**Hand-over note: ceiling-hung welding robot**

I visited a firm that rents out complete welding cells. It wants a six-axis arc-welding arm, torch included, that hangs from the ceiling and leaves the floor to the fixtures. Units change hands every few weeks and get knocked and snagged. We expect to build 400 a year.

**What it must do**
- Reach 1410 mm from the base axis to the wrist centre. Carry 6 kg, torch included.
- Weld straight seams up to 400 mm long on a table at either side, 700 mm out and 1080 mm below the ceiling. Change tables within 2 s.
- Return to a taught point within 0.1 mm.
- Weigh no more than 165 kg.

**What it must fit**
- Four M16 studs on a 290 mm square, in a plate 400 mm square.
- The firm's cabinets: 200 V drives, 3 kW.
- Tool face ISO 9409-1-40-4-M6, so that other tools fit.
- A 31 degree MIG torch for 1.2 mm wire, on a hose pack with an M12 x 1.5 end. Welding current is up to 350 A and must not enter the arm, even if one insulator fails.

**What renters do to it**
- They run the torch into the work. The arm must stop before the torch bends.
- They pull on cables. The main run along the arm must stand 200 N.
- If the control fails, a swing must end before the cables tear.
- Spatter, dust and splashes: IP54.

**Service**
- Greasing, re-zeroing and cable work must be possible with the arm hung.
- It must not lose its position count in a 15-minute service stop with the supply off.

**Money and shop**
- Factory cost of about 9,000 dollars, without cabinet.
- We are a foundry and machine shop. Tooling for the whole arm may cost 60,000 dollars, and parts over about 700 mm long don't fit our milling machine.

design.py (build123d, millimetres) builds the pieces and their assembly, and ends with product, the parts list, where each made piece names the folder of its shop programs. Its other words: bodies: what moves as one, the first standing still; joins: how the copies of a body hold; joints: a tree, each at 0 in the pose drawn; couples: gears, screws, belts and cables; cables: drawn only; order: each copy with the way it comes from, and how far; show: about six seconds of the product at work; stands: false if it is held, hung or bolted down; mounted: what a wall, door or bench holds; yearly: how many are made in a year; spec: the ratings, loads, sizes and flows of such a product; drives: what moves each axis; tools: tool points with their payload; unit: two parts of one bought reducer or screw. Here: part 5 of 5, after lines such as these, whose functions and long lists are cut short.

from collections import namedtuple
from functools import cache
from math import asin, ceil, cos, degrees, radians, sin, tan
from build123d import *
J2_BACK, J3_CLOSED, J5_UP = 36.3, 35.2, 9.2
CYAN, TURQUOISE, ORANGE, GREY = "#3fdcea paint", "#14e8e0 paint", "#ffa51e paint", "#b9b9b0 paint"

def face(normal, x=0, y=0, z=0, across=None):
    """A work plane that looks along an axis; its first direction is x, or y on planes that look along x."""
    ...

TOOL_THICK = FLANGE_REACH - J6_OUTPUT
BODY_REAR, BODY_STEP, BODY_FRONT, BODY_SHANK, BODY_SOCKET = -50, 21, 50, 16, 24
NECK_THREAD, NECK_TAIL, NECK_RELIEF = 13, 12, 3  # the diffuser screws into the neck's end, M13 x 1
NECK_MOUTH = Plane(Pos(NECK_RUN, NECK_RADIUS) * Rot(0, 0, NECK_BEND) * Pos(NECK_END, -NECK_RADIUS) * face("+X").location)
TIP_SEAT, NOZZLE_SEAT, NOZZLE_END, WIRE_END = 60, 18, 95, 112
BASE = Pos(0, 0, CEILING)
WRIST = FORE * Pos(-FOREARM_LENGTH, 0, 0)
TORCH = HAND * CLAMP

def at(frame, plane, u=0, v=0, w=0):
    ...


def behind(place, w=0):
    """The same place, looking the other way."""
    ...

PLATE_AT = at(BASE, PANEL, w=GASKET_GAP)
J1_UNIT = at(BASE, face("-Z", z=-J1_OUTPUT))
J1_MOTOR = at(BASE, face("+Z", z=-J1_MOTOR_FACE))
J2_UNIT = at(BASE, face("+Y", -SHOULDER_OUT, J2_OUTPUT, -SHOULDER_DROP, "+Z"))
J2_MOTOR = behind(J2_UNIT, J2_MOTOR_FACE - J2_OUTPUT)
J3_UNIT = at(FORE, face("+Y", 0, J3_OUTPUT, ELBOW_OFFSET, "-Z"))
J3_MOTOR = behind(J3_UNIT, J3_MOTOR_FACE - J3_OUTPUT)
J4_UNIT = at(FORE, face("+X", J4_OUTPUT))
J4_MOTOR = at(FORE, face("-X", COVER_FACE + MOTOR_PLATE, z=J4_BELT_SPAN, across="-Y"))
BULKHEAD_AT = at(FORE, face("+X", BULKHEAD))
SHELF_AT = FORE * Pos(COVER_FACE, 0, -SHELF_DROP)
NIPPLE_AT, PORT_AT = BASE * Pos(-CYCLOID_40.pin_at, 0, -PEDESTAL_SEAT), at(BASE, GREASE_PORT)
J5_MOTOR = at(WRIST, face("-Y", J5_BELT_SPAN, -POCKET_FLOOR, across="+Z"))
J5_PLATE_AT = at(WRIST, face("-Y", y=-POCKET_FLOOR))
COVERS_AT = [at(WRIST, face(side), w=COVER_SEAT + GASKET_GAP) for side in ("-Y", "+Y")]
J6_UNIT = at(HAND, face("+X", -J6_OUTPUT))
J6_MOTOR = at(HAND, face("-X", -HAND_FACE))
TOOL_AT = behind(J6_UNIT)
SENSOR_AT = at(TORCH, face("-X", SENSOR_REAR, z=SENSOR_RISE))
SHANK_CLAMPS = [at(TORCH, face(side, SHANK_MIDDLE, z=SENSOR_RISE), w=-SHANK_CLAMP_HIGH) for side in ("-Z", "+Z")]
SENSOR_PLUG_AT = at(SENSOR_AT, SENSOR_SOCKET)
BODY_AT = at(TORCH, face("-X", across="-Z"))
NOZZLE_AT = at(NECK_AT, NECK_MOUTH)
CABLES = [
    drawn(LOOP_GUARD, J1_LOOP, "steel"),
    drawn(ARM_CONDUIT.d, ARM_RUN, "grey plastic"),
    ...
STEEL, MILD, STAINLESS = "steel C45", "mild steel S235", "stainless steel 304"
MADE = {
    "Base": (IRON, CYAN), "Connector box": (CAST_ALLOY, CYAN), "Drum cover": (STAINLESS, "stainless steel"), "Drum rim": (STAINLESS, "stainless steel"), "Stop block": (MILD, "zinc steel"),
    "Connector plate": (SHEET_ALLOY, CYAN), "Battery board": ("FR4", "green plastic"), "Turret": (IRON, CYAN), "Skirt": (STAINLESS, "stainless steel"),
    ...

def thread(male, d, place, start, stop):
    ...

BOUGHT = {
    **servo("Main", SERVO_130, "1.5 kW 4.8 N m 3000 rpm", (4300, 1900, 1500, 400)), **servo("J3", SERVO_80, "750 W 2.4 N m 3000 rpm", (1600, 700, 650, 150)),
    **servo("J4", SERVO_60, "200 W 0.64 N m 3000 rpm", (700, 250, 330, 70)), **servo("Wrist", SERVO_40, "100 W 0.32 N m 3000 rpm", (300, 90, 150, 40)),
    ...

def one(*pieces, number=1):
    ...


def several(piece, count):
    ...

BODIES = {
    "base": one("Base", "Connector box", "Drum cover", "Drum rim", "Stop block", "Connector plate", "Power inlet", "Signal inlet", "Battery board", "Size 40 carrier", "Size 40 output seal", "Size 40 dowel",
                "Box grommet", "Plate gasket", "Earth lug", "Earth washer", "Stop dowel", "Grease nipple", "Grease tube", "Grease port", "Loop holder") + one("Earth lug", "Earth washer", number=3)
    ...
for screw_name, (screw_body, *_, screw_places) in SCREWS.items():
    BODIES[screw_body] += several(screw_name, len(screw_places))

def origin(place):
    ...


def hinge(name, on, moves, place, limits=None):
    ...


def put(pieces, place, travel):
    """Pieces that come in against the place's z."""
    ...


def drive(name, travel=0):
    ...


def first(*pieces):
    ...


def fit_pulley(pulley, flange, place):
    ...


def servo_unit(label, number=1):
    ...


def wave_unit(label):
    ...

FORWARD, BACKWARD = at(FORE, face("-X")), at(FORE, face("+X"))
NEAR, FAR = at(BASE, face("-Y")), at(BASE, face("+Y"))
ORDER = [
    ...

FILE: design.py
    {"group": "shelf", "steps": [first("Board shelf-1"), put(several("Shelf standoff", 4) + several("Block nut", 2), behind(SHELF_AT), 15), put(one("Arm board", "Power block"), SHELF_AT, 20),
                                 *drive("Arm board screw"), *drive("Block screw", 50)]},
    # The J4 drive is built and its belt is tensioned on the bench, in plain view; it slides into the forearm as one, and comes out so for a new belt.
    # The bulkhead lies on a ring anvil; a split plate between pulley and bearing presses the outer ring home, so that the balls carry none of the force.
    {"group": "J4 drive", "steps": [
        first("Bulkhead-1"), put("Tube bush-1", FORWARD, 35), put("@J4 shaft", FORWARD, 20), put("@J4 motor", BACKWARD, 50),
        {"put": ["J4 belt-1"], "in_place": "wound"},  # an endless belt, passed over the shaft and onto both pulleys while the motor's plate is slack
        *drive("J4 plate screw"), put("Belt guard-1", FORWARD, 500), *drive("Guard screw"), put("Shaft guard-1", FORWARD, 470), put(one("Signal insert", "Power insert"), BACKWARD, 20),
        put("Earth washer-2", BACKWARD, 10), put("Earth lug-2", BACKWARD, 10), *drive("Arm earth screw")]},
    {"group": "side panel", "steps": [first("Side panel-1"), put(one("Feeder socket", "User socket", "Spare gland", "Panel strap"), NEAR, 25), put("Gland nut-1", FAR, 20), put("Blanking plug-1", NEAR, 20),
                                      *drive("Socket screw"), *drive("Panel strap screw"), put(several("Strap nut", 2), FAR, 20)]},
    {"group": "seam ring", "steps": [first("Seam ring-1"), put("Guide tube-1", BACKWARD, 20), put("Cable clamp-1", FORWARD, 40)]},
    {"group": "J5 motor", "steps": [first(*servo_unit("Wrist")), put("J5 motor plate-1", NEAR, 40), *drive("J5 motor screw", 100),
                                    put("J5 motor pulley-1", NEAR, 40), *drive("J5 motor set screw")]},
    {"group": "J5 reducer", "steps": [first(*wave_unit("J5")), *fit_pulley("J5 input pulley-1", "J5 pulley ring-1", NEAR), *drive("J5 input set screw")]},
    # The far bearing is pressed onto the stub by its inner ring, on the bench; its outer ring then slides into the tilting body.
    {"group": "stub", "steps": [first("Stub-1"), put(one("J5 bearing inner ring", "J5 bearing outer ring"), NEAR, 15)]},
    {"group": "J6 motor", "steps": [first(*servo_unit("Wrist", 2)), put("J6 motor flange-1", J6_MOTOR, 40), *drive("J6 motor screw", 100)]},
    {"group": "tool flange", "steps": [first("Tool flange-1"), put("J6 dowel-1", J6_UNIT, 15), put("Tool dowel-1", TOOL_AT, 20)]},
    {"group": "forearm", "steps": [
        first("Forearm-1"), put("@J3 reducer", FAR, 130), put("J3 motor flange-1", FAR, 100), *drive("J3 case screw", 120), put("@J3 motor", FAR, 80), *drive("J3 motor screw", 150),
        *drive("J3 gear screw", 80), *drive("J3 vent plug", 150), *drive("Fixture plug"), put(wave_unit("J4"), FORWARD, 80), *drive("J4 case screw", 45), put("J4 lip seal-1", FORWARD, 20),
        put(several("Bulkhead dowel", 2), BACKWARD, 20), put("@J4 drive", BACKWARD, 500), *drive("Bulkhead screw"), *drive("Belt port plug"),
        put("@shelf", BACKWARD, 170), *drive("Shelf screw"), *drive("Tie rod stud"), put(several("Tie rod", 2), BACKWARD, 20),
        put(["Power gland-1", "Signal fitting-2", "Signal gland-1"], FAR, 20), put(one("Elbow gland", "Mark plate"), NEAR, 20), *drive("Mark screw"),
        put("@seam ring", FORWARD, 580), *drive("J4 output screw"), put("Cable clamp-2", BACKWARD, 20), put("Wrist fork-1", FORWARD, 20), *drive("Fork screw", 180),
        put("Tilting body-1", J6_MOTOR, 130), put("@J5 reducer", NEAR, 40), *drive("J5 case screw"), *drive("J5 output screw", 110), put("Lead sleeve-1", FAR, 40),
        put("@stub", FAR, 40), *drive("Stub screw"), put("@J5 motor", NEAR, 120), *drive("J5 plate screw"),
        {"put": ["J5 belt-1"], "in_place": "wound"},  # an endless belt, looped over the input pulley and slid onto the motor's while its plate is slack
        put("@J6 motor", J6_MOTOR, 120), put(wave_unit("J6"), J6_MOTOR, 40), *drive("J6 case screw"), *drive("J6 generator screw"),
        put("Sleeve insert-1", FAR, 20), put("Lead clip-1", FAR, 20), *drive("Wrist clip screw"), put("@tool flange", TOOL_AT, 20), *drive("J6 output screw"), *drive("J6 grease plug")]},
    {"group": "bracket", "steps": [first("Torch bracket-1"), put("Tool dowel-2", J6_UNIT, 20), put(several("Insulating bush", 4), TOOL_AT, 30)]},
    {"group": "bracket arm", "steps": [first("Bracket arm-1"), put("Lap dowel-1", NEAR, 30), put("Sensor key-1", SHANK_CLAMPS[0], 15), put("Lead clip-2", FAR, 15), *drive("Bracket clip screw")]},
    {"group": "holder", "steps": [first("Torch holder-1"), put(several("Sensor pin", 2), behind(SENSOR_AT), 15), put("Torch key-1", at(TORCH, face("-Z")), 25)]},
    {"group": "torch", "steps": [first("Torch neck-1"), put("Torch body-1", behind(BODY_AT), 35), {"put": ["Neck sleeve-1"], "along": "Torch neck-1"},
                                 put("Torch jacket-1", behind(BODY_AT), 115), put("Gas diffuser-1", NOZZLE_AT, 25), put("Contact tip-1", NOZZLE_AT, 20), put(one("Nozzle insulator", "Nozzle"), NOZZLE_AT, 110)]},
    first("Base-1"), put("Loop holder-1", J1_UNIT, 20), *drive("Foot holder screw", 60),
    put("@box", J1_UNIT, 40), *drive("Box screw"), put("Stop block-1", J1_UNIT, 20), *drive("Stop screw"), put("Drum cover-1", J1_UNIT, 200), *drive("Drum screw"), put("Drum rim-1", J1_UNIT, 30),
    put("Size 40 dowel-1", J1_UNIT, 30), put("@turret", J1_UNIT, 60), put(several("Size 40 washer", 6), BASE, 160), *drive("J1 carrier screw", 200),

    put("Grease nipple-1", BASE, 170), put("Grease port-1", PORT_AT, 20), {"put": ["Grease tube-1"], "in_place": "threaded"}, *drive("J1 outlet plug"),
    # While the skirt is off, the drum cover can be unscrewed, sprung open and taken off to the front, to lay or renew J1's loop.
    put("@far skirt", FAR, 180), put("@near skirt", NEAR, 180), *drive("Skirt screw"),
    put("Size 40 dowel-2", NEAR, 30), put("@lower arm", NEAR, 40), put(several("Size 40 washer", 12)[6:], NEAR, 90), *drive("J2 carrier screw", 130), *drive("J2 grease plug", 80),
    put("Size 20 dowel-1", FAR, 30), put("@forearm", FAR, 40), put(several("Size 20 washer", 6), NEAR, 90), *drive("J3 carrier screw", 120), *drive("J3 grease plug", 80),
    put(several("Cable strap", 2), NEAR, 10), *drive("Strap screw"), put("Plate gasket-1", PLATE_AT, 10), put("@connector plate", PLATE_AT, 50), *drive("Plate screw"),
    put("Rear gasket-1", BACKWARD, 200), put("Rear cover-1", BACKWARD, 200), *drive("Rear cover screw"), put("Side gasket-1", NEAR, 10), put("@side panel", NEAR, 30), *drive("Side panel screw"),
    put("Zeroing plug-1", FAR, 25), *[put(f"{piece}-{k + 1}", place, 40) for k, place in enumerate(COVERS_AT) for piece in ("Wrist gasket", "Wrist cover")], *drive("Wrist cover screw"),
    put("Insulating disc-1", TOOL_AT, 30), put("@bracket", TOOL_AT, 20), *drive("Bracket screw"),
    put("@bracket arm", FAR, 40), *drive("Pivot screw"), *drive("Lock screw"),
    *[put(piece, SHANK_CLAMPS[0], 20) for piece in ("Sensor clamp-1", "Shock sensor-1", "Sensor clamp-2")], *drive("Sensor screw"),
    put("Sensor plug-1", SENSOR_PLUG_AT, 15), put("@holder", SENSOR_AT, 10), *drive("Holder screw"),
    put("@torch", at(TORCH, face("-Z")), 30), put("Torch clamp-1", at(TORCH, face("-Z")), 30), *drive("Clamp screw"),
]

PRESSED = [("Size 40 dowel-1", "Base-1"), ("Size 40 dowel-2", "Lower arm-1"), ("Size 20 dowel-1", "Lower arm-1"), ("Tool dowel-1", "Tool flange-1"), ("Tool dowel-2", "Torch bracket-1"),
           *[(c, "Bracket arm-1") for c in one("Lap dowel", "Sensor key")],
           *[(c, "Forearm-1") for c in several("Bulkhead dowel", 2)], *[(c, "Connector plate-1") for c in several("Battery standoff", 4)],
           *[(c, "Board shelf-1") for c in several("Shelf standoff", 4) + several("Block nut", 2)], ("Box grommet-1", "Connector box-1"),
           *[(c, "Lower arm-1") for c in several("Window plug", 2)], ("Blanking plug-1", "Spare gland-1"), ("Stop buffer-1", "Stop spacer-1"), ("J4 lip seal-1", "Forearm-1"),
           ("J4 bearing outer ring-1", "Bulkhead-1"), ("J4 bearing inner ring-1", "J4 shaft-1"), ("Lead sleeve-1", "Tilting body-1"), ("J5 bearing inner ring-1", "Stub-1"),
           ("Tube bush-1", "Bulkhead-1"), ("Cable clamp-1", "Guide tube-1"), ("Cable clamp-2", "Tube bush-1"), ("Neck sleeve-1", "Torch neck-1"),
           *[(c, "Connector box-1") for c in [*several("Box dowel", 2), "Stop dowel-1"]], *[(c, "Torch holder-1") for c in [*several("Sensor pin", 2), "Torch key-1"]],
           *[(c, "Bulkhead-1") for c in one("Signal insert", "Power insert")], ("Sleeve insert-1", "Lead sleeve-1"), ("J6 dowel-1", "Tool flange-1"), ("Zeroing plug-1", "Wrist fork-1")]
# Retaining compound holds the guide tube and the pulleys' rings, epoxy the torch's jacket, the shaft guard and the drum's rim; the rear gasket and the wipers are self-adhesive.
BONDED = [("Guide tube-1", "Seam ring-1"), ("J4 pulley ring-1", "J4 shaft pulley-1"), ("J5 pulley ring-1", "J5 input pulley-1"), ("Torch body-1", "Torch jacket-1"), ("Rear gasket-1", "Bulkhead-1"),
          *zip(several("Skirt wiper", 2), several("Skirt", 2)), ("Shaft guard-1", "Belt guard-1"), ("Drum rim-1", "Connector box-1")]

# A straight fillet seam, 450 long, 700 beside J1 and 1080 under the ceiling: off its start, six points along it, and off its end.
MAIN_AXES = ("J1", "J2", "J3", "J4", "J5", "J6")
SEAM_POSES = [(26, 7, 4.7, 98.5, 86.2, 110.5), (30.1, 9.4, -0.5, 99.2, 81.8, 112.8), (35.6, 1.4, 3.4, 99.7, 75.7, 115.8), (43.2, -6, 6.2, 99.3, 67.5, 119.1),
              (53.7, -12.3, 8, 97.7, 56.4, 122.3), (68, -17, 8.9, 94.5, 41.9, 124.9), (85.8, -19.1, 9.2, 90.1, 24.3, 126.5), (85, -25.7, 14.1, 87.9, 25.1, 129.4)]


def weld(side):
    """The seam at the station on one side; the other station mirrors J1, J4 and J6."""
    poses = [{axis: angle * (side if axis in ("J1", "J4", "J6") else 1) for axis, angle in zip(MAIN_AXES, pose)} for pose in SEAM_POSES]
    return [{"move": poses[0], "seconds": 1 if side > 0 else 1.5}, {"move": poses[1], "seconds": 0.3},
            *[{"move": pose, "seconds": 0.3, "steady": True} for pose in poses[2:-1]], {"move": poses[-1], "seconds": 0.3}]


THREADED = {"Torch neck": [thread(False, NECK_THREAD, NECK_MOUTH.location, -NECK_RELIEF, -NECK_TAIL - 2)], "Gas diffuser": [thread(True, NECK_THREAD, Pos(), 0, -NECK_TAIL)]}
product = {
    "name": "Ceiling-mounted six-axis welding robot, 1410 mm reach",
    "yearly": 400,
    "pieces": {**{name: {"folder": name.lower().replace(" ", "_"), "material": material, "finish": finish, **({"threads": THREADED[name]} if name in THREADED else {})}
                  for name, (material, finish) in MADE.items()},
               "Panel strap": {"folder": "cable_strap", "material": MILD, "finish": TURQUOISE}, **BOUGHT},
    "bodies": BODIES,
    "joins": [*[[a, b, "press"] for a, b in PRESSED], *[[a, b, "glue"] for a, b in BONDED], ["Torch jacket-1", "Torch clamp-1", "clamp"], ["Nozzle-1", "Nozzle insulator-1", "crimp"],
              ["Torch body-1", "Torch neck-1", "solder"]],  # silver brazed by torch, before the sleeve and jacket go on
    # The ranges are those of the bare arm; with this torch on, the controller stops J5 at 108 degrees from straight, 3 or more before the bracket can meet the forearm.
    "joints": [
        hinge("J1", "base", "turret", behind(J1_UNIT), [-165, 165]),
        hinge("J2", "turret", "lower arm", J2_UNIT, [J2_BACK - 90, J2_BACK + 155]),
        hinge("J3", "lower arm", "forearm", J3_UNIT, [-170 - J3_CLOSED, 83 - J3_CLOSED]),
        hinge("J4", "forearm", "wrist", J4_UNIT, [-160, 160]),
        hinge("J5", "wrist", "hand", at(WRIST, face("+Y")), [-130 - J5_UP, 130 - J5_UP]),
        hinge("J6", "hand", "tool", J6_UNIT, [-160, 160]),
        hinge("J1 rotor", "turret", "J1 rotor", J1_MOTOR), hinge("J2 rotor", "turret", "J2 rotor", behind(J2_MOTOR)), hinge("J3 rotor", "forearm", "J3 rotor", behind(J3_MOTOR)),
        hinge("J4 shaft", "forearm", "J4 shaft", BULKHEAD_AT), hinge("J4 rotor", "forearm", "J4 rotor", behind(J4_MOTOR)),
        hinge("J5 input", "wrist", "J5 input", behind(J5_PLATE_AT)), hinge("J5 rotor", "wrist", "J5 rotor", behind(J5_MOTOR)), hinge("J6 rotor", "hand", "J6 rotor", behind(J6_MOTOR)),
    ],
    "couples": [
        {"follows": "J1 rotor", "drive": "J1", "ratio": -121, "between": ["J1 input gear-1", "Size 40 carrier-1"], "unit": True},
        {"follows": "J2 rotor", "drive": "J2", "ratio": 121, "between": ["J2 input gear-1", "Size 40 carrier-2"], "unit": True},
        {"follows": "J3 rotor", "drive": "J3", "ratio": -121, "between": ["J3 input gear-1", "Size 20 carrier-1"], "unit": True},
        {"follows": "J4 shaft", "drive": "J4", "ratio": -80, "between": ["J4 wave generator-1", "J4 flexspline-1"], "unit": True},
        {"follows": "J4 rotor", "drive": "J4 shaft", "between": ["J4 motor pulley-1", "J4 shaft pulley-1"], "belt": "J4 belt-1"},
        {"follows": "J5 input", "drive": "J5", "ratio": -80, "between": ["J5 wave generator-1", "J5 flexspline-1"], "unit": True},
        {"follows": "J5 rotor", "drive": "J5 input", "between": ["J5 motor pulley-1", "J5 input pulley-1"], "belt": "J5 belt-1"},
        {"follows": "J6 rotor", "drive": "J6", "ratio": -50, "between": ["J6 wave generator-1", "J6 flexspline-1"], "unit": True},
    ],
    # Each rating is the lesser of the reducer's and of motor torque x ratio x efficiency (0.8 cycloidal, 0.7 strain wave).
    "drives": [{"joint": joint, "by": one(f"{motor} stator", f"{motor} rotor", number=number), "rated": rated, "peak": peak, "speed": speed, "brake": True}
               for joint, motor, number, rated, peak, speed in (("J1", "Main", 1, 412, 1029, 175), ("J2", "Main", 2, 412, 1029, 175), ("J3", "J3", 1, 167, 412, 185),
                                                                ("J4", "J4", 1, 34, 74, 330), ("J5", "Wrist", 1, 15, 29, 360), ("J6", "Wrist", 2, 7, 23, 600))],
    "tools": [{"on": "Tool flange-1", "at": origin(TOOL_AT * Pos(0, 0, TOOL_THICK)), "payload_kg": 6}],
    "cables": CABLES,
    "order": ORDER,
    "show": [*weld(1), *weld(-1), {"move": dict.fromkeys(MAIN_AXES, 0), "seconds": 1}],
    "stands": False,
    "mounted": ["Base-1"],
    "spec": {"grams": 147000,
             "volts": 200, "watts": 3000, "ip": 54, "mates": [["Tool flange-1", "PCD 40"], ["Base-1", "holes 290"]],
             "flows": [{"of": "argon", "bar": 1, "in": origin(BODY_AT * Pos(0, 0, BODY_REAR + 3)), "out": origin(NOZZLE_AT * Pos(5.5, 0, NOZZLE_END - 3)), "bore": 1.5}]},
}
